**Kick-off: automatic stir-fry machine**

Municipal catering services for schools and hospitals want one automatic stir-fry cooking machine for all their kitchens. They buy by tender. Staff change often, so the same recipe must come out alike at every site with nobody standing at a wok. We plan 500 machines a year.

**Cooking**
- 8 kg of food a batch, turned over continuously without being crushed.
- 12 kW, from 380 V three-phase, five-wire, on a 32 A outlet. The cooking vessel may reach 350 °C.
- Up to four dry seasonings and seven liquids, including oil and a starch slurry that settles. Each store holds at least 500 ml. Doses are within 5 %.
- The machine adds cooking water itself.
- It empties within 5 s into the kitchens' serving pan, 400 x 450 x 100 mm, standing in the machine.

**Cleaning**
- It rinses itself between batches.
- Seasoning containers come out for washing without tools.
- Water arrives at 200 to 350 kPa on a G1/2 connection. Waste leaves at the rear through a 50 mm pipe, its centre 225 mm above the floor.

**Site**
- It rolls through a 900 mm clear doorway.
- It stands in a bay 1,050 mm deep, under a hood at 2,000 mm.
- It weighs no more than 220 kg.
- Steam, grease and splashing are constant: IP24, and hygiene to EN 1672-2.
- One stop control, within reach from the front, takes away heat and all driven motion.

**Our means**
We are a commercial kitchen equipment maker with machining, sheet metal, welding, presses and finishing in house. Regular suppliers cover castings, forgings, mouldings, rubber, extrusions, springs, gears, glass, wire goods, electronics and motion components.

# The design

**What 8 kg asks of the vessel**

Cut vegetables weigh about 0.5 kg per litre, so a batch fills some 16 l. Food needs as much space again to fall through. A pot of 350 mm bore and 335 mm depth, with a 70 mm corner radius, holds 31 l to the brim. Leaning 45° it holds only about 14 l level, so a full batch must turn at about 30°, with room for 21 l.

A fixed pan with a paddle is the obvious alternative. The paddle has to push all 8 kg, crushes soft food and stands in the way when the pan empties. I spin the pot instead, with one 35 mm blade on its wall to lift the food. At 60 rpm the wall's acceleration is 6.28² x 0.175 = 6.9 m/s², or 0.7 g. Across an axis leaning 30° gravity pulls with only 0.5 g, so the food falls back at 40 rpm, with 0.3 g, but not at 60.

**12 kW into a pot that never stops turning**

Resistance elements on the pot would need slip rings for about 18 A a phase, close to steam. Induction crosses an air gap. A saddle coil stands 8 mm from the front wall and lower corner, where food lies when the pot leans forward.

The pot must be magnetic, so it is spun from 3 mm DC01, nitrided and blackened. An 8 mm base plate, 200 mm across, carries its flat floor out to the corner. A rolled shield keeps the pot's heat from hoses, cables and motor.

**Two towers inside a 900 mm doorway**

A single arm would hang the drum to one side, and the liquids and electrics would still need a housing. Two towers carry the drum at both ends and use that volume: liquids left, power right. The drum shell is 422 mm wide and clears each inner cover by 8.5 mm, its screw heads by nearly 6 mm. Overall width is 827 mm over the covers and about 831 mm over their screw heads.

The axis lies 1,170 mm above the floor. Tilting 135° leaves the pot wall sloping 45° downward, so food slides out. The rim then hangs about 840 mm above the floor, and a 100 mm pan on its rack reaches 820 mm. The sink, 440 x 520 mm, lies under the whole path of the lip.

A square lower front edge on the drum would swing at a radius of √(234² + 253.5²) = 345 mm and strike the duct that joins the towers. Cutting that edge away reduces the radius to 310 mm. The sloping face becomes the cooling-air inlet.

**Tilting without blocking the axis**

I allow 45 kg for drum and pot, with the centre of mass within 100 mm of the axis: 44 N m. Food at the lip, which reaches furthest out at 57° of tilt, adds 8 x 9.81 x 0.318 = 25 N m. The need is 69 N m against 100 rated.

A 400 W servo drives a 60:1 worm reducer and a 20:80 spur pair, 240:1 in all. The reducer's 36 N m limits the drum to about 140 N m. At 40°/s the full tilt takes 3.4 s. A spring brake holds the drum when power goes.

A reducer directly on the axis would save the gears but close the trunnion. The spur pair moves it aside and leaves a 36 mm bore at both ends. Peak tooth force is 140 / 0.080 = 1,750 N. On the 20 mm face at module 2, with a form factor of 0.32, that is 137 MPa, under half of C45's yield. But the flanks press with about 780 MPa, and unhardened C45 endures some 550, so the gear's hardening is to be worked out.

The towers are welded, so their bores will not line up exactly. Self-aligning 1212 bearings accept that. The left one locates the drum and the right one slides in its seat.

**Spinning**

Food lifted at the wall needs 8 x 9.81 x 0.175 = 13.7 N m. A 200 W gear motor and a 20:50 toothed belt give 18 N m rated.

Two 6006 bearings stand 52 mm apart. With the pot's axis level, 23 kg acts about 228 mm beyond the upper one, which carries 226 x 280 / 52 = 1.2 kN. The belt's pull adds to that, but a 6006 is rated for about 13 kN.

**Lines into a tilting drum**

Rotary joints for eleven hoses and a slip ring for the coil would be leak and wear points. The travel is only 135°, so hoses go through the left trunnion and cables through the right. Each bundle hangs in a loop in its tower and takes up the tilt by bending. Slit grips go in after the lines, so plugs need not pass them.

Jets fixed to the frame would be struck within about 4° of tilt, because the rear rim rises as the drum leans. The jet comb therefore rides on the drum. Its sweep, 372 mm, passes more than 10 mm below the bridge.

**Thirteen seasonings, twelve of them weighed**

Five augers in the bridge handle powders. One turn moves about π/4 x (20² − 12²) x 6 = 1,200 mm³. Eight peristaltic pumps handle liquids: seven draw from boxes, one from an oil can in the cabinet. Liquid touches only hose there. A magnetic stirrer keeps the starch moving.

Metering by turns alone fails when powder bridges. The five dry boxes therefore stand on one load cell and the seven liquid boxes on another. Only the oil is metered by pump turns alone. The price is that a group's seasonings are weighed one after another. A sliding shutter closes the dry outlets against steam except during a dose.

Liquid boxes pull off valved couplings. Dry boxes lift 5 mm over a stop, and their spouts twist off.

**Making 500 a year**

- Cabinet, drum and liquid-rack sheet is 304, laser-cut, then folded or rolled. The sink is drawn.
- Tower frames are S235, with 5 mm plates behind the bearings, welded and coated.
- The six large covers share one bevelled section in 1.5 mm 5052. They are pressed on simple tools.
- Most boxes, lids and grips run to thousands, and all are moulded in copolyester. They need draft and even walls of about 2 mm.
- Shafts, housings and spacers are turned. Augers and spouts are machined from acetal.
- Motors, reducer, pumps, coil, inverter, drives, valve and castors are bought.

**Stopping and staying dry**

The stop bar under the screen opens the contactor and a relay. Heat and the torque of every working drive go, the tilt brake sets and the water shuts. Fed along with the screen, the cooling fans still run on, so they too must hang on the relay, which the model's wiring lacks so far. Their 1 A will bring it to 7.6 + 1 = 8.6 A behind its 12 A fuse. The pot, which has no brake, coasts to rest. Opening the pump flap does the same.

The open front endangers hands: the rim comes down to 20 mm above the pan with up to 140 / 0.333 = 420 N. Guarding them is missed so far. It needs a screen that stays locked until drum and pot stand still, with its contact in the stop loop; its weight must come out of the 25 kg left under the limit. Its place has to be worked out, since the comb swings 372 - 295 = 77 mm beyond the left tower's front, and so do its opening for the pan and its lock.

Tower vents are louvred IP54 units, and the right tower's covers close on foam.

**Building and reaching it**

The drum is built complete except for bottom and rear hatch, then lowered between the towers. Trunnions, housings and bearings enter from outside. Gears, electrics, pumps and lines follow, then the bridge and outer covers. Four M10 bolts join the body to the cabinet.

**Check against the brief**

- 8 kg batch: met at 30° of lean, 16 of 21 l. Tilt needs 69 of 100 N m, spin 13.7 of 18.
- Turning without crushing: to be tested with soft food.
- 12 kW at 380 V, 32 A: met by rating, at 24 A. The 30 mA residual-current trip with the inverter running is to be tested.
- Vessel at 350 °C: shielding, coil and seals to be tested hot. First the heat reaching the FKM spindle seal, good for about 200 °C, has to be worked out.
- Four dry, seven liquid, 500 ml: met with five and eight. The smallest store is about 650 ml.
- Cooking water: met, through its own valve outlet and jet.
- Doses within 5 %: to be tested. Hoses tied to the weighed rack may disturb the reading, and the oil is not weighed at all. The smallest dose that the 20 kg cells resolve must be calculated.
- Emptying in 5 s: tilt met at 3.4 s. Sticky food is to be tested.
- Serving pan: it fits, with 20 mm under the rim. Whether all the food lands in it is to be tested, since the lip swings to within about 80 mm of the pan's front edge.
- Self-rinse: two wash jets are fitted; the result is to be tested.
- Containers out without tools: met.
- Water and waste connections: met, G1/2 and 50 mm at 225 mm. That valve and hoses bear 350 kPa is for their suppliers to confirm.
- Doorway: met, about 831 of 900 mm. Depth: met, about 922 of 1,050 mm over door pulls and drain. Height: met, 1,769 of 2,000 mm.
- Mass: to be confirmed on the scales with the front screen fitted. My budget is 180 kg and the present estimate 195 kg without that screen, so the design is over its budget but under 220 kg.
- IP24 and EN 1672-2: to be tested. The drum's air slots and the hollow grips on the liquid boxes are the doubtful places. The slots turn upward as the drum empties and need a baffle; the grips need a tight weld all round.
- Stop control: heat and every working drive lose their power, but it is missed until the cooling fans hang on the relay. How hot the coil then gets beside the pot without air is to be tested. The time the pot takes to coast to rest is to be tested.

Two trade-offs remain. The open pump flap reaches about 570 mm beyond the left side, so in a closed bay the machine must be rolled out for service. The spin motor sits inside the drum shell, which comes off only with the trunnions withdrawn, so it is the slowest repair.

Four open points, which the model below doesn't yet show:

- Locked front screen: holds up release, for the sake of hands.
- Cooling fans on the stop relay: holds up release too.
- Baffle at the drum's air slots: needed before the IP24 test.
- Hardening of the tilt gear: to be worked out before gears are ordered.

design.py (build123d, millimetres) builds the pieces and their assembly, and ends with product, the parts list, where each made piece names the folder of its shop programs. Its other words: bodies: what moves as one, the first standing still; joins: how the copies of a body hold; joints: a tree, each at 0 in the pose drawn; stops: copies that meet at the end of a range; couples: gears, screws, belts and cables; springs: their two ends; cables: drawn only; order: each copy with the way it comes from, and how far; show: about six seconds of the product at work; yearly: how many are made in a year; spec: the ratings, loads, sizes and flows of such a product; drives: what moves each axis; tools: tool points with their payload; unit: two parts of one bought reducer or screw. Part 1 of 5:

FILE: design.py
"""Stir-fry robot: a spinning, tilting induction pot between two towers, under a seasoning bridge, on a wheeled cabinet."""
import math
from functools import cache

from build123d import *


CLEAR = {3: 3.4, 4: 4.5, 5: 5.5, 6: 6.6, 8: 9, 10: 11}  # clearance holes, ISO 273
CLINCH = {3: 4.2, 4: 5.4, 5: 6.4}  # seats of clinch nuts
WELD_NUT = {8: (10.5, 0.9, 14, 6.5), 10: (12.5, 1.15, 17, 8)}  # DIN 929: seat, collar, across flats, height
PITCH = {3: 0.5, 4: 0.7, 5: 0.8, 6: 1, 8: 1.25, 10: 1.5, 12: 1.75}
EDGE_BREAK = 0.25  # the cut edges of the outer panels, which are too large to tumble, are brushed to this before coating


def grid(us, vs):
    return [(u, v) for u in us for v in vs]


def both(size, middle=0):
    return (middle - size, middle + size)


def polar(radius, angle, centre=(0, 0)):
    return (centre[0] + radius * math.cos(math.radians(angle)), centre[1] + radius * math.sin(math.radians(angle)))


def ring_of(d, count, first=0, centre=(0, 0)):
    return [polar(d / 2, first + 360 * k / count, centre) for k in range(count)]


def row(count, pitch, middle=0):
    return [middle + pitch * (k - (count - 1) / 2) for k in range(count)]


# ---- Cabinet
CAB_T = 1.2
HALF_W, FRONT, REAR = 397, -494, 290
CAB_BOTTOM, CAB_TOP, APRON, NOSE_R = 153, 787, 677, 22
CAB_FLOOR, UNDER_TOP = CAB_BOTTOM + CAB_T, CAB_TOP - CAB_T
DOOR_T, DOOR_GAP = 24, 2
DOOR_EDGE_R = 0.2  # the doors' cut edges are brushed round
OPENING = FRONT + DOOR_T + 3  # front edge of the side walls
DOOR_W, DOOR_BOTTOM, DOOR_TOP = HALF_W - DOOR_GAP - 0.5, CAB_BOTTOM + 2, APRON - 3
PIVOT_X, PIVOT_Y = HALF_W - DOOR_T / 2, FRONT + DOOR_T / 2
PIVOT_PLATE_T, PIVOT_THREAD, BUSH_D, BUSH_BORE = 4, 8, 8, 5.8
PULL_X, PULL_Z, PULL_W, PULL_H, PULL_CUT = 104.5, 631, 149, 45, (118, 30)
SILL, SILL_Y, STRIKE_T, CATCH_X = 20, OPENING + 13, 1.5, 40
CATCH_RAIL_L, CATCH_RAIL_Z = 160, APRON - 14  # it holds the catches close behind the pulls
CATCH_H, CATCH_HOLES = 12, grid(both(8), [34])
SINK_W, SINK_L, SINK_DEPTH, SINK_Y = 440, 520, 120, -180  # it reaches 127 ahead of the lip where the pot begins to pour
SINK_R, SINK_EDGE, SINK_DRAFT = 60, 25, 2
SINK_FLOOR = UNDER_TOP - SINK_DEPTH
BASKET, RUNNER, RUNNER_L, RUNNER_X = (360, 480, 40), 10, 400, 160
DISH_RACK_T, DISH_RACK_GAP = 3, 7  # a pan 100 deep stands on it, 20 under the sweep of the drum
DRAIN_D, DRAIN_WALL, DRAIN_Z, DRAIN_R, DRAIN_OUT = 50, 1.5, 225, 150, 136
HANDLE_D, HANDLE_WALL, HANDLE_R, HANDLE_OUT, HANDLE_Z, HANDLE_ROOT, HANDLE_SLOPE = 20, 1.5, 45, 122, (505, 740), 28, 15
RAIL_X, RAIL_W, RAIL_H, RAIL_T = 335, 100, 25, 2
POST, POST_WALL, POST_X = 25, 1.2, 362
BEAM_W, BEAM_H, BEAM_T, BEAM_Y = 120, 25, 1.5, (-380, 200)  # over the castor pads
POST_L = UNDER_TOP - RAIL_T - CAB_FLOOR
PAD_X, PAD_Y, PAD, PAD_T = 321, (-388, 207), (125, 135, 25), 3
CASTOR_H, CASTOR_AHEAD, CASTOR_HOLES, WHEEL_D, WHEEL_W, TRAILS = 128, 8, grid(both(40), both(30)), 100, 32, (40, 30)
OIL_CAN, OIL_HOLE, OIL_HOLE_D = (-215, 30), (-268, 205), 12

# ---- Towers
BAND_T, PLATE_T, RIM_T, CORNER_R = 2, 5, 4, 52
TOWER_IN, TOWER_Y, TOWER_TOP, FLOOR_Z = 236, REAR, 1430, 841
TOWER_X, WALL_X = (TOWER_IN + HALF_W) / 2, TOWER_IN + PLATE_T
FOOT_TOP, FLOOR_TOP, FLOOR_LAP = CAB_TOP + BAND_T, FLOOR_Z + BAND_T, 58
LEFT_FLOOR_T = 4  # it carries the open flap and what is put on it
LEFT_FLOOR_TOP = FLOOR_Z + LEFT_FLOOR_T
BODY_BOLTS = grid(both(TOWER_X), (-180, 162))
POD_ROOT, POD_TIP, POD_TOP, POD_RADII = (-TOWER_Y, 1108), (-354, 1148), (-277, TOWER_TOP), (30, 24)
POD_LEAN = math.atan2(POD_TOP[0] - POD_TIP[0], POD_TOP[1] - POD_TIP[1])
SCREEN_Z, SCREEN, SCREEN_BODY, SCREEN_SCREWS = 1278, (140, 198), (128, 186, 26), grid([0], both(60))
SCREEN_Y = POD_TIP[0] + (SCREEN_Z - POD_TIP[1]) * math.tan(POD_LEAN)
BAR_Z, BAR, BAR_STEM, BAR_STROKE, PLUNGER_HOLE = 1027, (55, 8, 12), 4, 4, 9
SWITCH_PLATE, SWITCH_SCREWS = (70, 30, 6), grid(both(26), [0])
COVER_T, COVER_DEPTH, COVER_BEVEL, COVER_R, COVER_GAP = 1.5, 16, 17, 5, 0.5
STANDOFF = COVER_DEPTH + COVER_GAP - COVER_T
GASKET_W, GASKET_T, GASKET_INSET = 6, 5, 5  # the foam strip under the right tower's covers
COVER_SCREWS, POD_SCREW = grid(both(240), (890, 1377)), (-302, 1170)
TAB_T, TAB_W = 1, (98, 76)
NOTCH_W, NOTCH, FLAP_NOTCH = 76, 16, 20  # a fingertip hooks each door here
HATCH_Z, HATCH_GAP, HATCH_WINDOW, HATCH_WINDOW_Z, WINDOW_R = (890, 1375), 1, (95, 385), 1129, 34
HATCH_PIVOT, LUG_T = (-378, -283), 4
HATCH_STOP = (-2, 15)  # its stop pin, from the pivot
PANE_T, PANE_LAP = 2, 10
FLAP_HINGE, FLAP_HINGE_Y, FLAP_BARREL, HINGE_L = (-386, 830), both(190), 16, 90
FLAP_FIXED_HOLES, FLAP_LEAF_HOLES = grid([28], (-34, -12)), grid((14, 36), [42])
DUCT_Y, DUCT_X, LIP_TOP = (86, 236), (-338, HALF_W - 2), 866
LEFT_WAY, RIGHT_WAY, WAY_D = (-275, 205), (300, 205), 35  # cable holes in the tower floors

# ---- Tilt axis
AXIS_Y, AXIS_Z, TILT_RANGE = 5, 1170, 135
AXIS = (AXIS_Y, AXIS_Z)
TRUNNION_BORE, TRUNNION_PILOT, TRUNNION_FLANGE, FLANGE_T, SEAL_LAND = 36, 48, 108, 8, 70
TILT_BEARING = (60, 110, 22)  # 1212, self-aligning by 2.5 degrees
TILT_FLOAT, RETAINER_T, BEARING_SHOULDER = 2, 3, 101  # the right bearing slides in its seat, the left lies between a ring and a retainer
TILT_SEAL, TILT_LEAD_IN = (SEAL_LAND, 90, 10), 65.5  # DIN 3760
HUB_SEAT, HUB_D, HUB_L = 10, 70, 18
TRUNNION_BOLTS, TRUNNION_DOWEL = ring_of(84, 6), polar(42, 90)
END_BOLTS, END_DOWEL, DOWEL_D = ring_of(48, 6), polar(24, 90), 6
HOUSING_HOLE, HOUSING_FLANGE, HOUSING_NECK, HOUSING_SPIGOT, HOUSING_BOLTS = 120, 146, 110, 15, ring_of(132, 6, 30)
MODULE, GEAR_TEETH, PINION_TEETH, GEAR_W, PINION_W, BACKLASH, WORM_RATIO = 2, 80, 20, 20, 24, 0.2, 60
GEAR_FROM, GEAR_RECESS = 8, 130
HUB_X = WALL_X + TILT_BEARING[2]
PINION_X, PINION_Z = HUB_X + GEAR_FROM - (PINION_W - GEAR_W) / 2, AXIS_Z + MODULE * (GEAR_TEETH + PINION_TEETH) / 2
SPACER_D, SPACER_L, MOUNT_T = 18, 60, 6
SPACER_SEAT, SPACER_SPIGOT, SPACER_TAP = 12, 4.5, 16  # spigots in reamed holes hold the gears' centre distance
MOUNT_WASHER = (6.4, 17, 3)  # DIN 7349: it bridges the spigot's hole
MOUNT_X, MOUNT_POSTS = WALL_X + SPACER_L, [(-72, -35), (72, -35), (45, 90), (-45, 90)]
REDUCER_W, REDUCER_HUB, REDUCER_BORE, REDUCER_PILOT, WORM_OFFSET, WORM_FLANGE = 71, 78, 18, 60, 40, 70  # size 40 worm reducer
REDUCER_X, REDUCER_BOLTS = MOUNT_X + MOUNT_T + REDUCER_W / 2, ring_of(75, 4, 45)
PINION_COLLAR, PINION_END = REDUCER_X - REDUCER_HUB / 2 - PINION_X, REDUCER_X + REDUCER_HUB / 2 - PINION_X - 0.5
PINION_KEY = (6, 6, 40)  # DIN 6885
SERVO_BOLTS, SERVO_L = ring_of(70, 4, 45), 150
ARM_T, ARM_R, ARM_W, ARM_REST, STOP_R, SLEEVE_D, OVERRUN = 8, 98, 24, -70, 88, 28, 3
STOP_D, STOP_L, STOP_FOOT, STOP_TAP = 20, 58, (28, 8), 14
STOP_LEAD = math.degrees(math.asin((ARM_W + SLEEVE_D) / 2 / STOP_R)) + OVERRUN
STOP_POSTS = [polar(STOP_R, angle, AXIS) for angle in (ARM_REST - STOP_LEAD, ARM_REST + TILT_RANGE + STOP_LEAD)]
# The arm's tail reaches a limit switch half way between the end of travel and the stop
TAIL_R, LIMIT_R = 90, 84
LIMIT_LEAD = math.degrees(math.asin(ARM_W / 2 / LIMIT_R)) + OVERRUN / 2
LIMIT_ANGLES, READER_ANGLE, SENSOR_SCREWS = (ARM_REST + 180 - LIMIT_LEAD, ARM_REST + 180 + TILT_RANGE + LIMIT_LEAD), 180, (101, 112)
# Ways through the grips in the trunnions, in y and z; those of the cables with their diameters
HOSE_D, GRIP_AT, GRIP_L = 6, 49, 30
HOSE_SLOTS = sorted(ring_of(26, 8, 22.5) + grid(row(3, 6.6), [0]), key=lambda slot: 8 * slot[0] - 5 * slot[1])  # in the order in which the hoses leave the bundle
LEADS = {"coil 1": (8, (-8, -5)), "coil 2": (8, (-8, 5)), "cut-out": (3, (-1, 13)), "spin": (7, (2, -8)), "thermometer": (4, (1, 2)),
         "fan 1": (4, (10, 2)), "fan 2": (4, (7, 8)), "earth": (4, (10, -4))}

# ---- Drum, from the crossing of the two axes
SHELL_T, SHELL_X, SHELL_Y, SHELL_R, SHELL_BOTTOM, SHELL_TOP = 1, 211, 234, 171, -253.5, 232
CUT_Y, CUT_Z = -120, -204  # the lower front edge is cut away between these
LID_T, COLLAR_R, COLLAR_TOP, COLLAR_ANGLE = 1.5, 191, 258, 359.9
RING_R, RING_TOP, RING_H, RING_T = 200, 266, 17, 1.5
POT_R, POT_T, POT_CORNER, POT_BOTTOM = 178, 3, 70, -72
BLADE_H, BLADE_T, BLADE_Z = 35, 3, (10, 230)
CRADLE_T, CRADLE_R, CRADLE_Y, CRADLE_TOP, DECK = 6, 9, 60, 170, -187
CRADLE_X, DECK_TOP = SHELL_X - SHELL_T, DECK + CRADLE_T
SHELL_SCREWS, COIL_SCREWS = grid([0], (-150, 153)), grid([-48], (80, 150))
LEG_L, LEGS = DECK - SHELL_BOTTOM - LID_T, grid(both(175), both(45))
DRUM_FAN, DRUM_FANS_AT, FAN_POST = 80, grid(both(42.5), [-60]), (7.1, 6)  # on the sloping face, from its fold
VENT_SLOT, VENTS, MAT_T = (4, 26), grid(row(41, 7), [-45]) + grid(row(33, 7), [-75]), 5  # the air rises past the coil and leaves under the rim ring
THERMOMETER_ANGLE, THERMOMETER_Z, THERMOMETER_L = 58, 85, 32  # it looks at the hottest ring of the wall, just beside the winding
REAR_HATCH, REAR_HATCH_LAP = (both(85), (-40, 208)), 12  # the way to the hoses and their barbs
REAR_HATCH_SCREWS = grid(both(25), (REAR_HATCH[1][0] - 8, REAR_HATCH[1][1] + 8))
FAN_HOLES = {80: grid(both(35.75), both(35.75)), 120: grid(both(52.5), both(52.5))}
COIL_GAP, COIL_TOP, COIL_MIDDLE, COIL_SIZE = 8, 170, 35, (304, 208)  # it wraps the corner where the food lies
SHIELD_R, SHIELD_T, SHIELD_ANGLE, SHIELD_BOTTOM = 184, 1, 220, -76  # between the pot and the hoses, cables and motor
SPIN_BEARING, SPIN_SEAL, SPIN_LEAD_IN = (30, 55, 13), (40, 52, 7), 36.8  # 6006, DIN 3760
POT_BASE, POT_BASE_T = 200, 8  # it carries the flat of the pot's floor out to the stiff corner
HUB_HEAD, SOCKET_D, SOCKET_L, DRIVE_PINS = 30, 24, 27, ring_of(40, 2)  # the hub centres pot and base on the spindle
SPINDLE_TOP, SPINDLE_HEAD, HEAD_END, UPPER_SEAT, SPINDLE_END = POT_BOTTOM - POT_BASE_T, 54, -110, -122, -232
SPINDLE_NOSE, SPINDLE_BORE, SPINDLE_KEY = 25, 10.5, (8, 7, 22)
SLEEVE_L = UPPER_SEAT - DECK - 2 * SPIN_BEARING[2]
QUILL_D, QUILL_PILOT, QUILL_FLANGE, QUILL_T, CAP_T, CAP_PILOT = 78, 70, 114, 10, 11, 2
QUILL_BOLTS, CAP_BOLTS = ring_of(98, 4, 45), ring_of(67, 4)
BELT_PITCH, BELT_W, BELT_TEETH, BIG_TEETH, SMALL_TEETH, BELT_Z = 5, 25, 90, 50, 20, -209.5  # HTD 5M
MOTOR_Y, MOTOR_BOLTS, MOTOR_SLOT, PULLEY_W = 135.4, ring_of(94, 4, 45), 10, 29
COMB_X, COMB_FRONT, COMB_REAR, COMB_TOP, COMB_HEAD, COMB_R, COMB_T = 79, 140, 229, 304, 14, 22, 1.5
COMB_POST, COMB_BASE_T, COMB_EAR, COMB_SCREWS = 203, 5, 14, grid(both(86), [210])  # behind the rim
JETS, JET_Y, JET_D, JET_WALL, JET_R, JET_FOOT = row(11, 13.5), 211, 6, 1, 12, 190
JET_Z, JET_NOSE, JET_ANGLE, JET_TIP = 298, 157, 75, 20

# ---- Liquid module
BOX_T, BOX_EDGE, DRAFT, LID_H = 2, 3, 1, 2.5
RACK_X, RACK_T, RACK_FRONT = -315, 1.5, -268
BOX_W, BOX_L, BOX_H, BOX_R, BOX_PITCH, BOX_Y = 62, 142, 93, 6, 65, -199  # 700 ml
STARCH_W, STARCH_H, STARCH_DRAFT = 127, 80, 6  # 900 ml to its fill line
SHELVES = [932, 1023, 1131, 1239]
BOX_RAIL, STARCH_WAY = (4, 132, 10), 114.5  # rails and the shelf's lip lead each box to its coupling within 1
RACK_BACK, RACK_SIDE, RACK_TOP = BOX_Y + BOX_L / 2 + 3, RACK_X + BOX_PITCH + BOX_RAIL[0] / 2, 1300
BOX_RAILS = grid(both((STARCH_WAY + BOX_RAIL[0]) / 2, RACK_X), SHELVES[:1]) + [(x, z) for z in SHELVES[1:] for x in (RACK_X, RACK_X + BOX_PITCH)]
STIRRER, STIRRER_SCREWS, STIR_BAR = (66, 66, 46), grid(both(26), [0]), (10, 50)  # it keeps the starch from settling
BOXES = [(x, z) for z in SHELVES[1:] for x in both(BOX_PITCH / 2, RACK_X)]
PORT_UP, PORT_D, SOCKET_THREAD = 11, 8, 10
RACK_PIN = (-245, 1285)  # it stands free in the rack, and takes a push that the load cell would not bear
PORTS = [(x, z + PORT_UP) for x, z in [(RACK_X, SHELVES[0]), *BOXES]]
GRIP, GRIP_NOTCH, STARCH_GRIP = (63, 90, 10), (20, 17, 9), (124, 34, 10)
CELL_H, CELL_FIXED, CELL_LIVE, LEFT_CELL_Y = 34, (40, 55), (-55, -40), -160
PUMP_X, PUMP_Y, PUMPS, PUMP_PLATE_T, PUMP_SCREWS = -335, 150, row(8, 64, 1129), 4, both(34)
PUMP_BARB, PUMP_FLANGE_Y, FLAP_CATCH_Z, HATCH_CATCH_Z = (25, 42, 14), 200, 1408, 1354
VALVE, VALVE_OUTLETS = (-305, 965), row(3, 14)

# ---- Bridge
ARCH_T, ARCH_X, ARCH_Y, ARCH_TOP, BRIDGE_Z, FLARE_R, ARCH_FOOT = 4, 311, (-25, 240), 1769, 1556, 46, 379
ARCH_SCREWS, ARCH_SINK = grid(both(368), (0, 108, 215)), 11.2  # for ISO 10642 M5
BRIDGE_T, BRIDGE_WINDOW, BRIDGE_WINDOW_Z = 3, (350, 100), 1665
BRIDGE_MID, BRIDGE_FLOOR = (ARCH_TOP + BRIDGE_Z) / 2, BRIDGE_Z + BRIDGE_T
PARTITION_X, PARTITION_MID, PARTITION_H = 170, (BRIDGE_FLOOR + ARCH_TOP - ARCH_T) / 2, ARCH_TOP - ARCH_T - BRIDGE_FLOOR
PARTITION_SCREWS, PARTITION_CATCH, PARTITION_WAY, BRIDGE_BOARD_Y = grid([20], both(70)), 70, (212, 25), 105
BRIDGE_HINGE, BRIDGE_BARREL = (ARCH_Y[0] + 4, BRIDGE_Z), 8
BRIDGE_SWING = 75  # the open front stays above the sweep of the comb
BRIDGE_FIXED_HOLES, BRIDGE_LEAF_HOLES = grid([17], (-34, -12)), grid((14, 36), [33])
BRIDGE_FRAME = (570, 171, 4)  # bonded behind the skin, it takes the hinge and the strike
BREATHER = (-240, 1720)
LEG_DUCT, LEG_DUCT_Y, LEG_DUCT_Z, PROBE = (40, 7, 1), 200, (1431, 1565), (245, 205)
LEG_STUDS, STUD_HOLE = grid(both(30, LEG_DUCT_Y), [1520]), 6  # the duct is screwed on over the laid cable
FEEDERS, AUGER_Z, AUGER_D, AUGER_CORE, AUGER_LEAD, AUGER_GROOVE = row(5, 65), 1620, 20, 12, 9, 6
AUGER_Y, AUGER_NOSE, AUGER_FLIGHTS, AUGER_L, AUGER_TANG = 26, (7.8, 7), (17.5, 114.5), 144.5, (4, 6)
BLUNT_W, BLUNT_DEPTH = 6, 3.8  # a flat at each end of the flight leaves no thin edge to break off into the food
AUGER_COLLAR, COLLAR_SPAN = 18, (127, 135.3)  # it bears the thrust on the rear wall of the box
DRY_W, DRY_Y, DRY_TOP, DRY_KNEE, TROUGH_R, DRY_GRIP = 61, (60, 166), 122, 30, 15.5, (36, 92, 28)  # 650 ml
DRY_EDGE = 3.2  # outside radius where the end walls meet sides and trough
SPOUT_D, SPOUT_Y, SPOUT_L, SPOUT_SPIGOT, OUTLET_Y, OUTLET_D = 28, 22, 39.8, 25, 43, 16
# The spout is a bayonet cap that goes on one way only; the Box stop holds the flats of its flange, and with them its outlet down
SPOUT_FLANGE, SPOUT_FLATS, SPOUT_GROOVE, LOBE_D, LOBE_T, LOBE_AT, LOBE_BLEND, LOBES, BAYONET_TURN = (38, 3), 34, 2.35, 8, 3, 11.5, 3, (15, 115), 45
# A tang that meets the sprung dog crosswise pushes it back, and drops in within half a turn; the wide slot lets the box tip over its stop
DOG_Y, DOG_D, DOG_L, DOG_FLANGE, DOG_SLOT, DOG_MOUTH, DOG_TRAVEL = 165.5, 16, 14.5, (20, 5.5), (6.5, 10.5), 13, 6
DOG_PIN, DOG_SHAFT, DOG_WASHER, DOG_WIRE, DOG_SPRING_D, DOG_FREE = 3, 8, (8.4, 20, 1.5), 1.1, 18.6, 20  # the spring presses with 4 to 9 N
# A sliding shutter keeps the steam from the outlets; it opens only for a dose
SHUTTER, SHUTTER_T, SHUTTER_STROKE, SHUTTER_ARM, SHUTTER_SPACER = (286, 30), 1.5, 24, (-80, -62), (STUD_HOLE, 10, 2)
SHUTTER_STUDS = grid(both(97.5), both((SHUTTER[1] + SHUTTER_SPACER[1]) / 2 + 0.2, OUTLET_Y))
CHUTE_D, CHUTE_WALL, CHUTE_L = 22, 1, 37
ROD_Y, ROD_UP, ROD_END, ROD_OUT, ACTUATOR_FEET = 100, 14, -58, 35, grid(both(20.5), [-53])
TRAY_T, TRAY_X, TRAY_Y, TRAY_TOP, SADDLE_Y, SADDLE_H = 3, 166, (56, 191), 1646, (74, 152), 45
BOX_STOP_Y, BOX_LIFT = 59.5, 5  # a box is lifted so far to pass its stop
TRAY_Z, BRIDGE_CELL = BRIDGE_FLOOR + CELL_H, (47.5, 115)
FEED_MOTOR_SCREWS, FEED_MOTOR_PILOT = both(14), 18

# ---- Electrics
BOARD, BOARD_T, BOARD_HOLES, BOARD_POST = (150, 110), 1.6, grid(both(70), both(50)), 10
LEFT_BOARD, CONTROL_BOARD = (10, 945), (160, 1345)
MOTOR_SOCKETS = [(x, y) for y in (44, -44) for x in row(4, 22, 21)]
DOSING_SOCKETS = {"bus in": (-64, -28), "bus out": (-64, 28), "cell": (-40, -44), "probe": (-40, 44)}
CONTROL_SOCKETS = dict(zip(("supply", "screen", "bus", "stop", "servo", "spin", "inverter", "brake", "limit 1", "limit 2", "thermometer",
                            "contactor", "encoder", "valves", "drum fans", "tower fans", "guard", "flow", "stirrer"),
                           [(x, y) for y in (44, -44) for x in row(8, 16)] + grid([68], (16, 0, -14))))
# Units on the right frame plate: centre y, centre z, width, height, depth
UNITS = {"Inverter": (10, 975, 360, 190, 120), "Power supply": (-232, 1235, 30, 215, 115), "Servo drive": (-180, 1300, 45, 150, 125),
         "Spin drive": (-135, 1150, 35, 100, 90), "Contactor": (130, 1160, 55, 80, 90), "Breaker": (205, 1160, 72, 85, 70),
         "Branch breaker": (-185, 1150, 36, 85, 70)}
UNIT_SCREWS = {name: grid(both(w / 2 - 20, y) if w > 100 else [y], both(h / 2 + 6, z)) for name, (y, z, w, h, _) in UNITS.items()}
FRAME_EARTH, DRUM_EARTH, COVER_EARTH = (225, 1065), (150, 25), (200, 930)
TOWER_FAN, TOWER_FAN_Z, INLET_Z, AERIAL_Z, SPEAKER, SPEAKER_SCREWS = 120, (1030, 1170), 925, 1350, (TOWER_X, -205), ring_of(59, 2, 45)
AIR_FILTER, AIR_INLETS = (124, 10), grid([TOWER_X], both(64, -46))  # under the inverter's heat sink
DRIP_ROOF = (33, 170, 14)  # a gutter over the left board
# Hoses (left) and cables (right) hang in a loop between their grip and a clip: y of its falling and rising legs, z of its bottom and of the clip, length of the clip's post
LOOPS, CLIP_BORE, CLIP_D, CLIP_SCREW = [(-20, 48, 915, 1075, 75), (AXIS_Y, -110, 900, 1105, 130)], 32, 38, 25
LOOP_POSTS = [(rising + CLIP_SCREW, z) for _, rising, _, z, _ in LOOPS]


# ---- Sketches and features
CUT = Mode.SUBTRACT
WAY = {"X": Vector(1, 0, 0), "Y": Vector(0, 1, 0), "Z": Vector(0, 0, 1)}


def corners(points, radii, closed, offset):
    """Lines and corner arcs along the points, moved to the left by offset."""
    points, path = [Vector(*p) for p in points], []
    for k, p in enumerate(points):
        a = (p - points[k - 1]).normalized() if closed or k else (points[1] - p).normalized()
        b = (points[(k + 1) % len(points)] - p).normalized() if closed or k < len(points) - 1 else a
        turn = math.atan2(a.cross(b).Z, a.dot(b))
        left = Vector(-a.Y - b.Y, a.X + b.X).normalized()
        p += left * offset / math.cos(turn / 2)
        r = radii[k] and radii[k] - math.copysign(1, turn) * offset
        reach = r * math.tan(abs(turn) / 2)
        path.append((p - a * reach, p + left * math.copysign(r / math.cos(turn / 2) - r, turn), p + b * reach))
    edges = []
    for k, (start, middle, end) in enumerate(path):
        if (closed or k) and (start - path[k - 1][2]).length > 1e-6:
            edges.append(Edge.make_line(path[k - 1][2], start))
        if (end - start).length > 1e-6:
            edges.append(Edge.make_three_point_arc(start, middle, end))
    return edges


def shape(points, radii=0, inset=0):
    """Sketch: a polygon with rounded corners, drawn in by inset."""
    radii = radii if isinstance(radii, (list, tuple)) else [radii] * len(points)
    anticlockwise = sum(p[0] * q[1] - p[1] * q[0] for p, q in zip(points, [*points[1:], points[0]])) > 0
    return Face(Wire(corners(points, radii, True, inset if anticlockwise else -inset)))


def oblong(us, vs, radius=0, inset=0):
    """Sketch: a rectangle between two pairs of limits."""
    return shape([(us[0], vs[0]), (us[1], vs[0]), (us[1], vs[1]), (us[0], vs[1])], radius, inset)


def centred(size, centre=(0, 0), radius=0, inset=0):
    return oblong(both(size[0] / 2, centre[0]), both(size[1] / 2, centre[1]), radius, inset)


def disc(d, centre=(0, 0)):
    return Face(Wire.make_circle(d / 2, Plane.XY.shift_origin((*centre, 0))))


def hexagon(across):
    return shape(ring_of(across / math.cos(math.pi / 6), 6))


def grille(d, centre):
    """Sketch: slots too narrow for a finger, filling a circle."""
    return [centred((2 * math.sqrt(d * d / 4 - v * v), 7), (centre[0], centre[1] + v), 3.5) for v in row(int(d / 10), 10)]


def strip(points, t, inside=None):
    """Sketch: the section of a bent sheet that lies to the left of the points (to the right if t is negative), with these inside radii."""
    inside = inside if isinstance(inside, (list, tuple)) else [inside or abs(t)] * (len(points) - 2)
    turns = [(Vector(*q) - Vector(*p)).cross(Vector(*r) - Vector(*q)).Z for p, q, r in zip(points, points[1:], points[2:])]
    radii = [0, *(r + abs(t) * (turn * t > 0) for r, turn in zip(inside, turns)), 0]
    one, other = corners(points, radii, False, 0), corners(points, radii, False, t)
    return Face(Wire([*one, *other, Edge.make_line(one[0] @ 0, other[0] @ 0), Edge.make_line(one[-1] @ 1, other[-1] @ 1)]))


def plane(axis, at):
    """Sketches across X are in y and z, across Y in x and z, across Z in x and y."""
    return {"X": Plane.YZ.offset(at), "Y": Plane.XZ.offset(-at), "Z": Plane.XY.offset(at)}[axis]


def pad(sketch, axis, span, mode=Mode.ADD):
    """Feature: the sketch extruded along an axis between two limits."""
    faces = [plane(axis, min(span)) * face for face in (sketch if isinstance(sketch, list) else [sketch])]
    extrude(faces, amount=abs(span[1] - span[0]), dir=WAY[axis], mode=mode)


def block(xs, ys, zs, mode=Mode.ADD, radius=0):
    pad(oblong(xs, ys, radius), "Z", zs, mode)


def bosses(spots, d, axis, span, mode=Mode.ADD):
    pad([disc(d, spot) for spot in spots], axis, span, mode)


def holes(spots, d, axis, span):
    bosses(spots, d, axis, span, CUT)


def turn(profile, radii=0, mode=Mode.ADD):
    """Feature: a profile of (radius, z) revolved about z."""
    revolve(Plane.XZ * shape(profile, radii), Axis.Z, mode=mode)


def taper(low, z0, high, z1, mode=Mode.ADD):
    """Feature: a ruled loft between two sketches."""
    loft([plane("Z", z0) * low, plane("Z", z1) * high], ruled=True, mode=mode)


def fold_pan(size, t):
    """Feature: a sheet with four flanges folded up from z = 0, and relieved corners."""
    w, l, h = size
    for axis, across, along in (("Y", w / 2, l / 2), ("X", l / 2, w / 2)):
        pad(strip([(-across, h), (-across, 0), (across, 0), (across, h)], t), axis, both(along - 3 * t))
        pad([oblong((side * across, side * (across - t)), (3 * t, h)) for side in (-1, 1)], axis, both(along - t - 0.2))


def break_edges(sheet, t, size, blend=chamfer):
    """Feature: a chamfer or a round along the cut edges on both faces of a sheet; size 0 leaves it as cut."""
    beside = {}
    for face in sheet.faces():
        for edge in face.edges():
            beside.setdefault(edge, []).append(face.normal_at(edge @ 0.5))
    if size:
        blend([edge for edge, (one, other) in beside.items() if edge.length > 2 * t and one.dot(other) < 0.5], size)


def bend_tube(points, radius, d, wall):
    """Feature: a tube swept along corner points in y and z."""
    path = Plane.YZ * Wire(corners(points, [0, *[radius] * (len(points) - 2), 0], False, 0))
    start = Plane((0, *points[0]), z_dir=Vector(0, *points[1]) - Vector(0, *points[0]))
    sweep(start * Face(Wire.make_circle(d / 2), [Wire.make_circle(d / 2 - wall)]), path)


def moved(spots, centre):
    return [(centre[0] + u, centre[1] + v) for u, v in spots]


def involute(teeth, first):
    """Sketch: spur teeth of 20 degrees pressure angle, the first at that angle."""
    pitch = MODULE * teeth / 2
    base, tip, root = pitch * math.cos(math.radians(20)), pitch + MODULE, pitch - 1.25 * MODULE
    roll = lambda r: math.tan(math.acos(base / r)) - math.acos(base / r)
    half = lambda r: math.degrees((math.pi * MODULE / 2 - BACKLASH) / (2 * pitch) + roll(pitch) - roll(max(r, base)))
    low, edges = max(base, root), []
    for k in range(teeth):
        at = lambda r, side, k=k: polar(r, first + 360 * k / teeth + side * half(r))
        for side in (-1, 1):
            edges.append(Edge.make_three_point_arc(at(low, side), at((2 * low + tip) / 3, side), at(tip, side)))
            if low > root:
                edges.append(Edge.make_line(at(root, side), at(low, side)))
        edges.append(Edge.make_three_point_arc(at(tip, -1), at(tip, 0), at(tip, 1)))
        edges.append(Edge.make_line(at(root, 1), at(root, -1, k + 1)))
    return Face(Wire(edges))


# ---- Cabinet
@cache
def make_cabinet_shell(edge_break=EDGE_BREAK):
    nose = FRONT + CAB_T
    with BuildPart() as shell:
        pad(strip([(HALF_W, nose), (HALF_W, REAR), (-HALF_W, REAR), (-HALF_W, nose)], CAB_T), "Z", (CAB_BOTTOM, UNDER_TOP))
        side = [(OPENING, CAB_BOTTOM), (REAR + 1, CAB_BOTTOM), (REAR + 1, UNDER_TOP), (nose, UNDER_TOP), (nose, APRON + CAB_T), (OPENING, APRON + CAB_T)]
        pad(shape(side, [0, 0, 0, NOSE_R - CAB_T, CAB_T, 0]), "X", both(HALF_W + 1), Mode.INTERSECT)
        break_edges(shell, CAB_T, edge_break)
        holes([(0, DRAIN_Z)], DRAIN_D + 0.2, "Y", both(5, REAR))
    return shell.part


@cache
def make_cabinet_top(edge_break=EDGE_BREAK):
    with BuildPart() as top:
        pad(strip([(REAR, CAB_TOP), (FRONT, CAB_TOP), (FRONT, APRON), (OPENING, APRON)], CAB_T, [NOSE_R - CAB_T, CAB_T]), "X", both(HALF_W))
        pad(centred((SINK_W, SINK_L), (0, SINK_Y), SINK_R, CAB_T), "Z", both(5, CAB_TOP), CUT)
        break_edges(top, CAB_T, edge_break)
        holes(BODY_BOLTS, CLEAR[10], "Z", both(5, CAB_TOP))
        holes([OIL_HOLE], OIL_HOLE_D + 8, "Z", both(5, CAB_TOP))  # clears the grommet above
        holes(grid(both(PIVOT_X), [PIVOT_Y]), CLEAR[PIVOT_THREAD], "Z", both(5, APRON))
    return top.part


@cache
def make_cabinet_floor(edge_break=EDGE_BREAK):
    with BuildPart() as floor:
        block(both(HALF_W - CAB_T), (OPENING, REAR - CAB_T), (0, CAB_T), radius=CAB_T)
        break_edges(floor, CAB_T, edge_break)
    return floor.part


def basin(under=0, top=SINK_DEPTH):
    """The solid within the sink's outer face, or within a skin so much deeper; up to z = top."""
    mouth, floor = (centred((SINK_W, SINK_L), radius=SINK_R, inset=under + math.tan(math.radians(SINK_DRAFT)) * (SINK_DEPTH - z)) for z in (top, under))
    return plug(mouth, top, floor, under, SINK_EDGE - under)


@cache
def make_sink():
    with BuildPart() as sink:
        add(basin())
        add(basin(CAB_T, SINK_DEPTH + 1), mode=CUT)
        holes([(0, 0)], DRAIN_D - 2 * DRAIN_WALL, "Z", (0, CAB_T))
    return sink.part


@cache
def make_residue_basket():
    with BuildPart() as basket:
        fold_pan(BASKET, CAB_T)
        pad([centred((4, 50), spot, 2) for spot in grid(row(15, 20), row(7, 62))], "Z", (0, CAB_T), CUT)
    return basket.part


@cache
def make_dish_rack():
    with BuildPart() as rack:
        pad(centred((SINK_W, SINK_L), radius=SINK_R, inset=DISH_RACK_GAP), "Z", (0, DISH_RACK_T))
        pad([centred((100, 20), spot, 10) for spot in grid(row(3, 115), row(15, 30))], "Z", (0, DISH_RACK_T), CUT)
    return rack.part


@cache
def make_basket_runner():
    with BuildPart() as runner:
        pad(centred((RUNNER, RUNNER)), "Y", both(RUNNER_L / 2))
    return runner.part


DRAIN_PATH = [(0, 0), (0, DRAIN_Z - SINK_FLOOR), (REAR + DRAIN_OUT - SINK_Y, DRAIN_Z - SINK_FLOOR)]
HANDLE_DROP = (HANDLE_OUT - HANDLE_D / 2 - HANDLE_ROOT) * math.tan(math.radians(HANDLE_SLOPE))
HANDLE_PATH = [(0, HANDLE_Z[1]), (HANDLE_ROOT, HANDLE_Z[1]), (HANDLE_OUT - HANDLE_D / 2, HANDLE_Z[1] - HANDLE_DROP),
               (HANDLE_OUT - HANDLE_D / 2, HANDLE_Z[0] + HANDLE_DROP), (HANDLE_ROOT, HANDLE_Z[0]), (0, HANDLE_Z[0])]


@cache
def make_drain_pipe():
    with BuildPart() as pipe:
        bend_tube(DRAIN_PATH, DRAIN_R, DRAIN_D, DRAIN_WALL)
    return pipe.part


@cache
def make_bumper_handle():
    with BuildPart() as handle:
        bend_tube(HANDLE_PATH, HANDLE_R, HANDLE_D, HANDLE_WALL)
    return handle.part


@cache
def make_top_rail():
    half = RAIL_W / 2
    with BuildPart() as rail:
        pad(strip([(half, -RAIL_H), (half, 0), (-half, 0), (-half, -RAIL_H)], RAIL_T), "Y", (OPENING, REAR - CAB_T))
        holes(grid(both(RAIL_X - TOWER_X), {y for _, y in BODY_BOLTS}), CLEAR[10], "Z", (-RAIL_T, 0))  # either hand
    return rail.part


def box_tube(size, wall, length):
    with BuildPart() as tube:
        pad(centred((size, size), radius=2 * wall), "Z", (0, length))
        pad(centred((size, size), radius=2 * wall, inset=wall), "Z", (0, length), CUT)
    return tube.part


@cache
def make_corner_post():
    return box_tube(POST, POST_WALL, POST_L)


@cache
def make_floor_beam():
    half = BEAM_W / 2
    with BuildPart() as beam:
        pad(strip([(half, 0), (half, BEAM_H), (-half, BEAM_H), (-half, 0)], BEAM_T), "X", both(POST_X - POST / 2))
    return beam.part


SILL_L, SILL_WALL = 2 * (HALF_W - CAB_T), 3
HANDLE_RAIL_L = SILL_L - 4  # behind the handle's roots
CATCH_Y = FRONT + CAB_T + STRIKE_T


@cache
def make_handle_rail():
    return box_tube(POST, POST_WALL, HANDLE_RAIL_L)


@cache
def make_sill():
    return box_tube(SILL, SILL_WALL, SILL_L)


@cache
def make_catch_rail():
    with BuildPart() as rail:
        add(box_tube(SILL, SILL_WALL, CATCH_RAIL_L))
        for x in both(CATCH_X, CATCH_RAIL_L / 2):
            holes([(CATCH_Y + v - OPENING - SILL / 2, x + u) for u, v in CATCH_HOLES], 3, "Y", (-SILL, 0))
    return rail.part


@cache
def make_castor_pad():
    with BuildPart() as castor_pad:
        fold_pan(PAD, PAD_T)
        holes(moved(CASTOR_HOLES, (0, CASTOR_AHEAD)), WELD_NUT[8][0], "Z", (0, PAD_T))
    return castor_pad.part


@cache
def make_pivot_plate():
    with BuildPart() as plate:
        block(both(9), (-9, 25), (0, PIVOT_PLATE_T), radius=3)
        holes([(0, 0)], PIVOT_THREAD, "Z", (0, PIVOT_PLATE_T))
    return plate.part


DOOR_X, DOOR_Z = DOOR_GAP + DOOR_W / 2, (DOOR_BOTTOM + DOOR_TOP) / 2


def door(side, edge_break):
    """Its face on z = 0; x and y are the cabinet's x and -z."""
    with BuildPart() as leaf:
        fold_pan((DOOR_W, DOOR_TOP - DOOR_BOTTOM, DOOR_T), CAB_T)
        break_edges(leaf, CAB_T, edge_break, fillet)
        pad(centred(PULL_CUT, (side * (PULL_X - DOOR_X), DOOR_Z - PULL_Z), 1), "Z", (0, CAB_T), CUT)
        holes([(side * (PIVOT_X - DOOR_X), DOOR_T / 2)], BUSH_D, "Y", both(DOOR_Z))
    return leaf.part


@cache
def make_left_door(edge_break=DOOR_EDGE_R):
    return door(-1, edge_break)


@cache
def make_right_door(edge_break=DOOR_EDGE_R):
    return door(1, edge_break)


@cache
def make_strike_plate():
    with BuildPart() as strike:
        block(both(17), both(10), (0, STRIKE_T), radius=2)
    return strike.part


# ---- Tower frame
def tower_outline(bottom, pod):
    """Corner points and radii of a tower in y and z, from its lower front corner upward."""
    front = [POD_ROOT, POD_TIP, POD_TOP] if pod else [(-TOWER_Y, TOWER_TOP)]
    points = [(-TOWER_Y, bottom), *front, (TOWER_Y, TOWER_TOP), (TOWER_Y, bottom)]
    return points, [CORNER_R, *(POD_RADII if pod else ()), CORNER_R, CORNER_R, CORNER_R]


LEG_WAY_D = 20  # the plug of the bridge's cable passes it
LEG_WAY = (-ARCH_X + ARCH_T + (LEG_DUCT[1] - LEG_DUCT[2]) / 2, LEG_DUCT_Y)
LEFT_CELL_SCREWS = [(RACK_X, LEFT_CELL_Y + u) for u in CELL_FIXED]


@cache
def make_left_band(edge_break=EDGE_BREAK):
    points, _ = tower_outline(CAB_TOP, False)
    with BuildPart() as band:
        pad(strip([(-TOWER_Y, HATCH_Z[1]), *points[1:], points[0], (-TOWER_Y, HATCH_Z[0])], -BAND_T, CORNER_R - BAND_T), "X", (-HALF_W, -TOWER_IN))
        pad(oblong(both(NOTCH, -HALF_W), both(NOTCH_W / 2), 6), "Z", both(3, TOWER_TOP), CUT)
        break_edges(band, BAND_T, edge_break)
        holes(BODY_BOLTS[:2], WELD_NUT[10][0], "Z", (CAB_TOP, FOOT_TOP))
        holes(LEFT_CELL_SCREWS, CLEAR[10], "Z", (CAB_TOP, FOOT_TOP))  # the driver's way to the load cell
        holes([OIL_HOLE], OIL_HOLE_D, "Z", (CAB_TOP, FOOT_TOP))
        holes(ARCH_SCREWS[:3], CLINCH[5], "Z", both(3, TOWER_TOP))
        holes([LEG_WAY], LEG_WAY_D, "Z", both(3, TOWER_TOP))
        holes([VALVE], 21.5, "Y", both(3, TOWER_Y))  # G1/2 bulkhead
    return band.part


SCREEN_AT = Location(Plane((TOWER_X, SCREEN_Y, SCREEN_Z), (1, 0, 0), (0, -math.cos(POD_LEAN), math.sin(POD_LEAN))))


@cache
def make_right_band(edge_break=EDGE_BREAK):
    points, radii = tower_outline(CAB_TOP, True)
    inside = [r if point == POD_ROOT else r - BAND_T for point, r in zip(points, radii)]
    with BuildPart() as band:
        pad(strip([(-0.2, CAB_TOP), *points, (0.2, CAB_TOP)], -BAND_T, inside), "X", (TOWER_IN, HALF_W))
        extrude(SCREEN_AT * centred(SCREEN_BODY, radius=3, inset=-0.5), amount=3, both=True, mode=CUT)
        break_edges(band, BAND_T, edge_break)
        holes([(TOWER_X, BAR_Z)], PLUNGER_HOLE, "Y", both(3, -TOWER_Y))
        holes(BODY_BOLTS[2:], WELD_NUT[10][0], "Z", (CAB_TOP, FOOT_TOP))
        holes(ARCH_SCREWS[3:], CLINCH[5], "Z", both(3, TOWER_TOP))
        for z in TOWER_FAN_Z:
            holes([(TOWER_X, z)], TOWER_FAN - 8, "Y", both(3, TOWER_Y))
            holes(moved(FAN_HOLES[TOWER_FAN], (TOWER_X, z)), CLEAR[4], "Y", both(3, TOWER_Y))
        holes([(TOWER_X, INLET_Z)], 32.5, "Y", both(3, TOWER_Y))
        holes([(TOWER_X, AERIAL_Z)], CLEAR[6], "Y", both(3, TOWER_Y))
    return band.part


def floor_section(t):
    y, top = TOWER_Y - BAND_T, FLOOR_Z + FLOOR_LAP
    return strip([(-y, top), (-y, FLOOR_Z), (y, FLOOR_Z), (y, top)], t, CORNER_R - BAND_T - t)


def curl_notch(centre, angle):
    """Sketch: takes the end off a rolled edge, square to the sheet at that angle."""
    return shape([centre, polar(90, angle, centre), polar(90, 170, centre), polar(20, 90, centre)])


@cache
def make_left_floor(edge_break=EDGE_BREAK):
    span = (FLOOR_Z, LEFT_FLOOR_TOP)
    with BuildPart() as floor:
        pad(floor_section(LEFT_FLOOR_T), "X", (-HALF_W, -WALL_X))
        pad(curl_notch((CORNER_R - TOWER_Y, FLOOR_Z + CORNER_R - BAND_T), 245), "X", (-HALF_W, HATCH_PIVOT[0] + 18), CUT)  # room for the door's pivot
        for y in FLAP_HINGE_Y:
            block((-HALF_W, FLAP_HINGE[0] - 2), (y + 4, y + HINGE_L / 2), span, CUT)
        break_edges(floor, LEFT_FLOOR_T, edge_break)
        holes([spot for y in FLAP_HINGE_Y for spot in moved(FLAP_FIXED_HOLES, (FLAP_HINGE[0], y))], CLEAR[4], "Z", span)
        holes(LEFT_CELL_SCREWS, CLEAR[5], "Z", span)
        holes([LEFT_WAY], WAY_D, "Z", span)
    return floor.part


@cache
def make_right_floor():
    with BuildPart() as floor:
        pad(floor_section(BAND_T), "X", (WALL_X, HALF_W - RIM_T))
        pad([*(centred((94, 108), spot, 6) for spot in AIR_INLETS), *grille(40, SPEAKER)], "Z", (FLOOR_Z, FLOOR_TOP), CUT)
        holes([spot for inlet in AIR_INLETS for spot in moved(FAN_HOLES[TOWER_FAN], inlet)], CLEAR[4], "Z", (FLOOR_Z, FLOOR_TOP))
        holes(moved(SPEAKER_SCREWS, SPEAKER), CLINCH[3], "Z", (FLOOR_Z, FLOOR_TOP))
        holes([RIGHT_WAY], WAY_D, "Z", (FLOOR_Z, FLOOR_TOP))
    return floor.part


def rim_outline(inset):
    return shape(*tower_outline(FLOOR_Z - BAND_T, True), inset)


def frame_outline(pod):
    """Sketch: a frame plate shuts the tower's foot toward the sink, and straddles the cross duct."""
    return shape(*tower_outline(CAB_TOP, pod), BAND_T) - oblong(both((DUCT_Y[1] - DUCT_Y[0]) / 2 + 0.3, sum(DUCT_Y) / 2), (CAB_TOP, FLOOR_Z + 0.3))


THROUGH = both(20)


@cache
def make_left_frame_plate():
    with BuildPart() as plate:
        pad(frame_outline(False), "X", (0, PLATE_T))
        windows = [((-225, -125), (900, 1325)), ((135, 255), (925, 1340)), ((-95, 105), (1305, 1395)), ((-215, 215), (1360, 1395))]
        pad([oblong(ys, zs, 12) for ys, zs in windows], "X", THROUGH, CUT)
        holes([AXIS], HOUSING_HOLE, "X", THROUGH)
        pad(oblong(both(NOTCH, -TOWER_Y), both(NOTCH_W / 2, HATCH_WINDOW_Z), 6), "X", THROUGH, CUT)
        holes(moved(HOUSING_BOLTS, AXIS), 5, "X", THROUGH)
        holes(LOOP_POSTS[:1], 6, "X", THROUGH)
        holes(STOP_POSTS, CLEAR[8], "X", THROUGH)
        holes([RACK_PIN], DOWEL_D, "X", THROUGH)
        holes(COVER_SCREWS, 4, "X", THROUGH)
        sensors = [polar(r, angle, AXIS) for angle in (*LIMIT_ANGLES, READER_ANGLE) for r in SENSOR_SCREWS]
        catch = [(-TOWER_Y + BAND_T + v, HATCH_CATCH_Z + u) for u, v in CATCH_HOLES]
        holes(sensors + catch + moved(BOARD_HOLES, LEFT_BOARD), 3, "X", THROUGH)
    return plate.part

@cache
def make_right_frame_plate():
    with BuildPart() as plate:
        pad(frame_outline(True), "X", (0, PLATE_T))
        windows = [((-215, 215), (895, 1050)), ((-150, -65), (1270, 1395)), ((110, 210), (1310, 1380))]
        pad([oblong(ys, zs, 12) for ys, zs in windows], "X", THROUGH, CUT)
        holes([AXIS], HOUSING_HOLE, "X", THROUGH)
        holes(moved(MOUNT_POSTS, (AXIS_Y, PINION_Z)), SPACER_SEAT, "X", THROUGH)
        holes([*moved(HOUSING_BOLTS, AXIS), FRAME_EARTH], 5, "X", THROUGH)
        holes(LOOP_POSTS[1:], 6, "X", THROUGH)
        holes([*COVER_SCREWS, POD_SCREW, *(spot for spots in UNIT_SCREWS.values() for spot in spots)], 4, "X", THROUGH)
        holes(moved(BOARD_HOLES, CONTROL_BOARD), 3, "X", THROUGH)
    return plate.part


@cache
def make_rim_plate(edge_break=EDGE_BREAK):
    with BuildPart() as plate:
        pad(rim_outline(BAND_T), "X", (0, RIM_T))
        pad(rim_outline(18), "X", THROUGH, CUT)
        break_edges(plate, RIM_T, edge_break)
        ears = [oblong((y - math.copysign(10, y), math.copysign(TOWER_Y - 12, y)), both(10, z), 4) for y, z in COVER_SCREWS]
        pad([*ears, oblong((POD_SCREW[0] - 36, POD_SCREW[0] + 10), both(10, POD_SCREW[1]), 4)], "X", (0, RIM_T))
        holes([*COVER_SCREWS, POD_SCREW], 4, "X", THROUGH)
    return plate.part


@cache
def make_cross_duct(edge_break=EDGE_BREAK):
    with BuildPart() as duct:
        pad(strip([(DUCT_Y[1], FOOT_TOP), (DUCT_Y[1], FLOOR_Z), (DUCT_Y[0], FLOOR_Z), (DUCT_Y[0], FOOT_TOP)], BAND_T), "X", DUCT_X)
        break_edges(duct, BAND_T, edge_break)
        holes([LEFT_WAY, RIGHT_WAY], WAY_D + 10, "Z", both(3, FLOOR_Z))  # clear of the grommets
    return duct.part


@cache
def make_splash_lip(edge_break=EDGE_BREAK):
    with BuildPart() as lip:
        pad(strip([(DUCT_Y[1] - 30, FLOOR_Z), (TOWER_Y, FLOOR_Z), (TOWER_Y, LIP_TOP)], BAND_T), "X", both(TOWER_IN - 4))
        break_edges(lip, BAND_T, edge_break)
    return lip.part


@cache
def make_drip_roof():
    wide, long, high = DRIP_ROOF
    with BuildPart() as roof:
        pad(strip([(0, 0), (-wide, 0), (-wide, high)], -BAND_T), "Y", both(long / 2))
    return roof.part


FLAP_IN = -HALF_W + RIM_T


@cache
def make_pump_plate():
    rear = PUMP_FLANGE_Y + PUMP_PLATE_T
    with BuildPart() as plate:
        section = [(PUMP_X + PUMP_PLATE_T, PUMP_Y - 48), (PUMP_X + PUMP_PLATE_T, rear), (FLAP_IN + 12, rear)]
        pad(strip(section, PUMP_PLATE_T), "Z", (LEFT_FLOOR_TOP, TOWER_TOP - BAND_T))
        pad([centred((44, 44), (PUMP_Y, z), 2) for z in PUMPS], "X", both(5, PUMP_X), CUT)
        holes([(PUMP_Y + u, z) for z in PUMPS for u in PUMP_SCREWS], 4, "X", both(5, PUMP_X))
        holes([(FLAP_IN + v, FLAP_CATCH_Z + u) for u, v in CATCH_HOLES], 3, "Y", both(5, PUMP_FLANGE_Y))
    return plate.part


# ---- Covers and doors
def cover_outline(pod, hand):
    points, radii = tower_outline(FLOOR_Z, pod)
    return [(hand * y, z - AXIS_Z) for y, z in points], radii


BRIDGE_OUTLINE = [(-ARCH_X, BRIDGE_Z - BRIDGE_MID), (ARCH_X, BRIDGE_Z - BRIDGE_MID), (ARCH_X, ARCH_TOP - BRIDGE_MID), (-ARCH_X, ARCH_TOP - BRIDGE_MID)], CORNER_R
BEVEL = math.hypot(COVER_DEPTH, COVER_BEVEL)


def dish(outline, under=0, start=0):
    """The solid under a cover's face, or under a skin so much deeper; from z = start."""
    slope, shift, top = COVER_BEVEL / COVER_DEPTH, under * BEVEL / COVER_DEPTH, COVER_DEPTH - under
    with BuildPart() as body:
        taper(shape(*outline, shift + slope * start), start, shape(*outline, shift + slope * top), top)
        fillet(body.edges().group_by(Axis.Z)[-1], COVER_R - under)
    return body.part


def cover_spots(pod, hand):
    return [(hand * y, z - AXIS_Z) for y, z in COVER_SCREWS + [POD_SCREW] * pod]


# Each cover: its outline, its round holes by diameter, its window or notch
COVERS = {"Left outer cover": (cover_outline(False, -1), {CLEAR[4]: cover_spots(False, -1)}, None),
          "Left inner cover": (cover_outline(False, 1), {CLEAR[4]: cover_spots(False, 1), HOUSING_NECK + 2: [(AXIS_Y, 0)]},
                               (both(NOTCH - 2, -TOWER_Y), both(NOTCH_W / 2, HATCH_WINDOW_Z - AXIS_Z), 6)),
          "Right inner cover": (cover_outline(True, -1), {CLEAR[4]: cover_spots(True, -1), HOUSING_NECK + 2: [(-AXIS_Y, 0)]}, None),
          "Right outer cover": (cover_outline(True, 1), {CLEAR[4]: cover_spots(True, 1)}, None),
          "Bridge front": (BRIDGE_OUTLINE, {}, (both(BRIDGE_WINDOW[0] / 2), both(BRIDGE_WINDOW[1] / 2, BRIDGE_WINDOW_Z - BRIDGE_MID), WINDOW_R)),
          "Bridge rear cover": (BRIDGE_OUTLINE, {CLEAR[4]: [(side * (PARTITION_X + u), v + PARTITION_MID - BRIDGE_MID) for side in (-1, 1) for u, v in PARTITION_SCREWS],
                                                 12.5: [(-BREATHER[0], BREATHER[1] - BRIDGE_MID)]}, None)}


def cover(name):
    outline, drilled, window = COVERS[name]
    with BuildPart() as panel:
        add(dish(outline))
        add(dish(outline, COVER_T, -1), mode=CUT)
        if window:
            pad(oblong(*window), "Z", (0, COVER_DEPTH), CUT)
        break_edges(panel, COVER_T, EDGE_BREAK)
        for d, spots in drilled.items():
            holes(spots, d, "Z", (0, COVER_DEPTH))
    return panel.part


@cache
def make_left_outer_cover():
    return cover("Left outer cover")


@cache
def make_left_inner_cover():
    return cover("Left inner cover")


@cache
def make_right_inner_cover():
    return cover("Right inner cover")


@cache
def make_right_outer_cover():
    return cover("Right outer cover")


@cache
def make_bridge_front():
    return cover("Bridge front")


@cache
def make_bridge_rear_cover():
    return cover("Bridge rear cover")


@cache
def make_finger_tab():
    with BuildPart() as tab:
        pad(shape([(-TAB_W[0] / 2, -1.5), (TAB_W[0] / 2, -1.5), (TAB_W[1] / 2, 0.5 - BEVEL), (-TAB_W[1] / 2, 0.5 - BEVEL)], 1), "Z", (0, TAB_T))
    return tab.part


def pane(size):
    with BuildPart() as glass:
        pad(centred(size, radius=WINDOW_R, inset=-PANE_LAP), "Z", (0, PANE_T))
    return glass.part


@cache
def make_tower_pane():
    return pane(HATCH_WINDOW)


@cache
def make_bridge_pane():
    return pane(BRIDGE_WINDOW)


@cache
def make_flap_frame():
    top, low, high = TOWER_TOP - 6, FLOOR_Z + 46, TOWER_TOP - 34
    dip = [(70, high), (50, high - FLAP_NOTCH), (-50, high - FLAP_NOTCH), (-70, high)]
    with BuildPart() as frame:
        pad(oblong((-255, 262), (FLOOR_Z + 12, top), 36), "X", (0, RIM_T))
        pad(shape([(-222, high), (-222, low), (228, low), (228, high), *dip], [30] * 4 + [10] * 4), "X", THROUGH, CUT)
        pad(oblong(both(NOTCH_W / 2), both(FLAP_NOTCH, top), 6), "X", THROUGH, CUT)
        holes(COVER_SCREWS, 4, "X", THROUGH)
        holes([spot for y in FLAP_HINGE_Y for spot in moved(FLAP_LEAF_HOLES, (y, FLAP_HINGE[1]))], CLEAR[4], "X", THROUGH)
    return frame.part


@cache
def make_tower_door(edge_break=EDGE_BREAK):
    with BuildPart() as leaf:
        pad(oblong((-HALF_W + 1.5, -TOWER_IN), (HATCH_Z[0] + HATCH_GAP, HATCH_Z[1] - HATCH_GAP), 1), "Y", (0, BAND_T))
        pad(centred(HATCH_WINDOW, (-TOWER_X, HATCH_WINDOW_Z), WINDOW_R), "Y", THROUGH, CUT)
        break_edges(leaf, BAND_T, edge_break)
    return leaf.part


LUG_REACH = HATCH_PIVOT[1] + TOWER_Y - BAND_T


@cache
def make_door_lug():
    with BuildPart() as lug:
        pad(shape([(-10, -LUG_REACH), (10, -LUG_REACH), (5, 5), (-5, 5)], [0, 0, 4, 4]), "Z", (0, LUG_T))
        holes([(0, 0)], 5.2, "Z", (0, LUG_T))
    return lug.part


@cache
def make_frame_lug():
    with BuildPart() as lug:
        pad(shape([(-11, -LUG_REACH), (11, -LUG_REACH), (6, 22), (-11, 22)], [0, 0, 4, 4]), "Z", (0, LUG_T))
        holes([(0, 0)], 4, "Z", (0, LUG_T))
        holes([HATCH_STOP], DOWEL_D, "Z", (0, LUG_T))
    return lug.part


@cache
def make_screen_clamp():
    y, z = SCREEN_BODY[1] / 2 + 6, -SCREEN_BODY[2] - BAND_T
    with BuildPart() as clamp:
        pad(strip([(-y, -BAND_T), (-y, z), (y, z), (y, -BAND_T)], BAND_T), "X", both(15))
        holes(SCREEN_SCREWS, CLEAR[4], "Z", both(3, z))
    return clamp.part


@cache
def make_switch_plate():
    span = (0, SWITCH_PLATE[2])
    with BuildPart() as plate:
        pad(centred(SWITCH_PLATE, radius=3), "Z", span)
        holes([(0, 0)], PLUNGER_HOLE, "Z", span)
        holes(SWITCH_SCREWS, 4, "Z", span)
    return plate.part


BAR_TAP, BAR_HOLE = 7, 9.5


@cache
def make_stop_bar():
    with BuildPart() as bar:
        pad(centred(BAR[1:], (0, BAR[2] / 2), 2), "X", both(BAR[0] / 2))
        turn([(0, 0), (BAR_STEM / 2, 0), (BAR_STEM / 2, BAR_TAP), (1.65, BAR_TAP), (1.65, BAR_HOLE - 1), (0, BAR_HOLE)], mode=CUT)
    return bar.part


# ---- Tilt axis: z runs outward along it
def tube_profile(bore, outside, length, edge=0.5):
    return [(bore / 2, 0), (outside / 2 - edge, 0), (outside / 2, edge), (outside / 2, length - edge), (outside / 2 - edge, length), (bore / 2, length)]


def turned(profile):
    with BuildPart() as piece:
        turn(profile)
    return piece.part


def blind_holes(spots, d, mouth, depth):
    """Feature: flat-bottomed holes down from z = mouth."""
    holes(spots, d, "Z", (mouth - depth, mouth))


def dowel_holes(spots, mouth):
    """Feature: reamed blind holes that end in the drill's point."""
    r, floor = DOWEL_D / 2, mouth - DOWEL_DEPTH
    profile = Plane.XZ * shape([(0, mouth), (r, mouth), (r, floor), (r - 0.1, floor), (r - 0.1, floor - 0.5), (0, floor - 2.25)])
    for x, y in spots:
        revolve(Pos(x, y) * profile, Axis((x, y, 0), WAY["Z"]), mode=CUT)


SEAT_AT, TILT_JOURNAL = WALL_X - CRADLE_X, TILT_BEARING[0] / 2 + 0.006  # k6
TRUNNION_L, END_DEPTH, DOWEL_DEPTH = SEAT_AT + TILT_BEARING[2] + HUB_SEAT, 14, 10
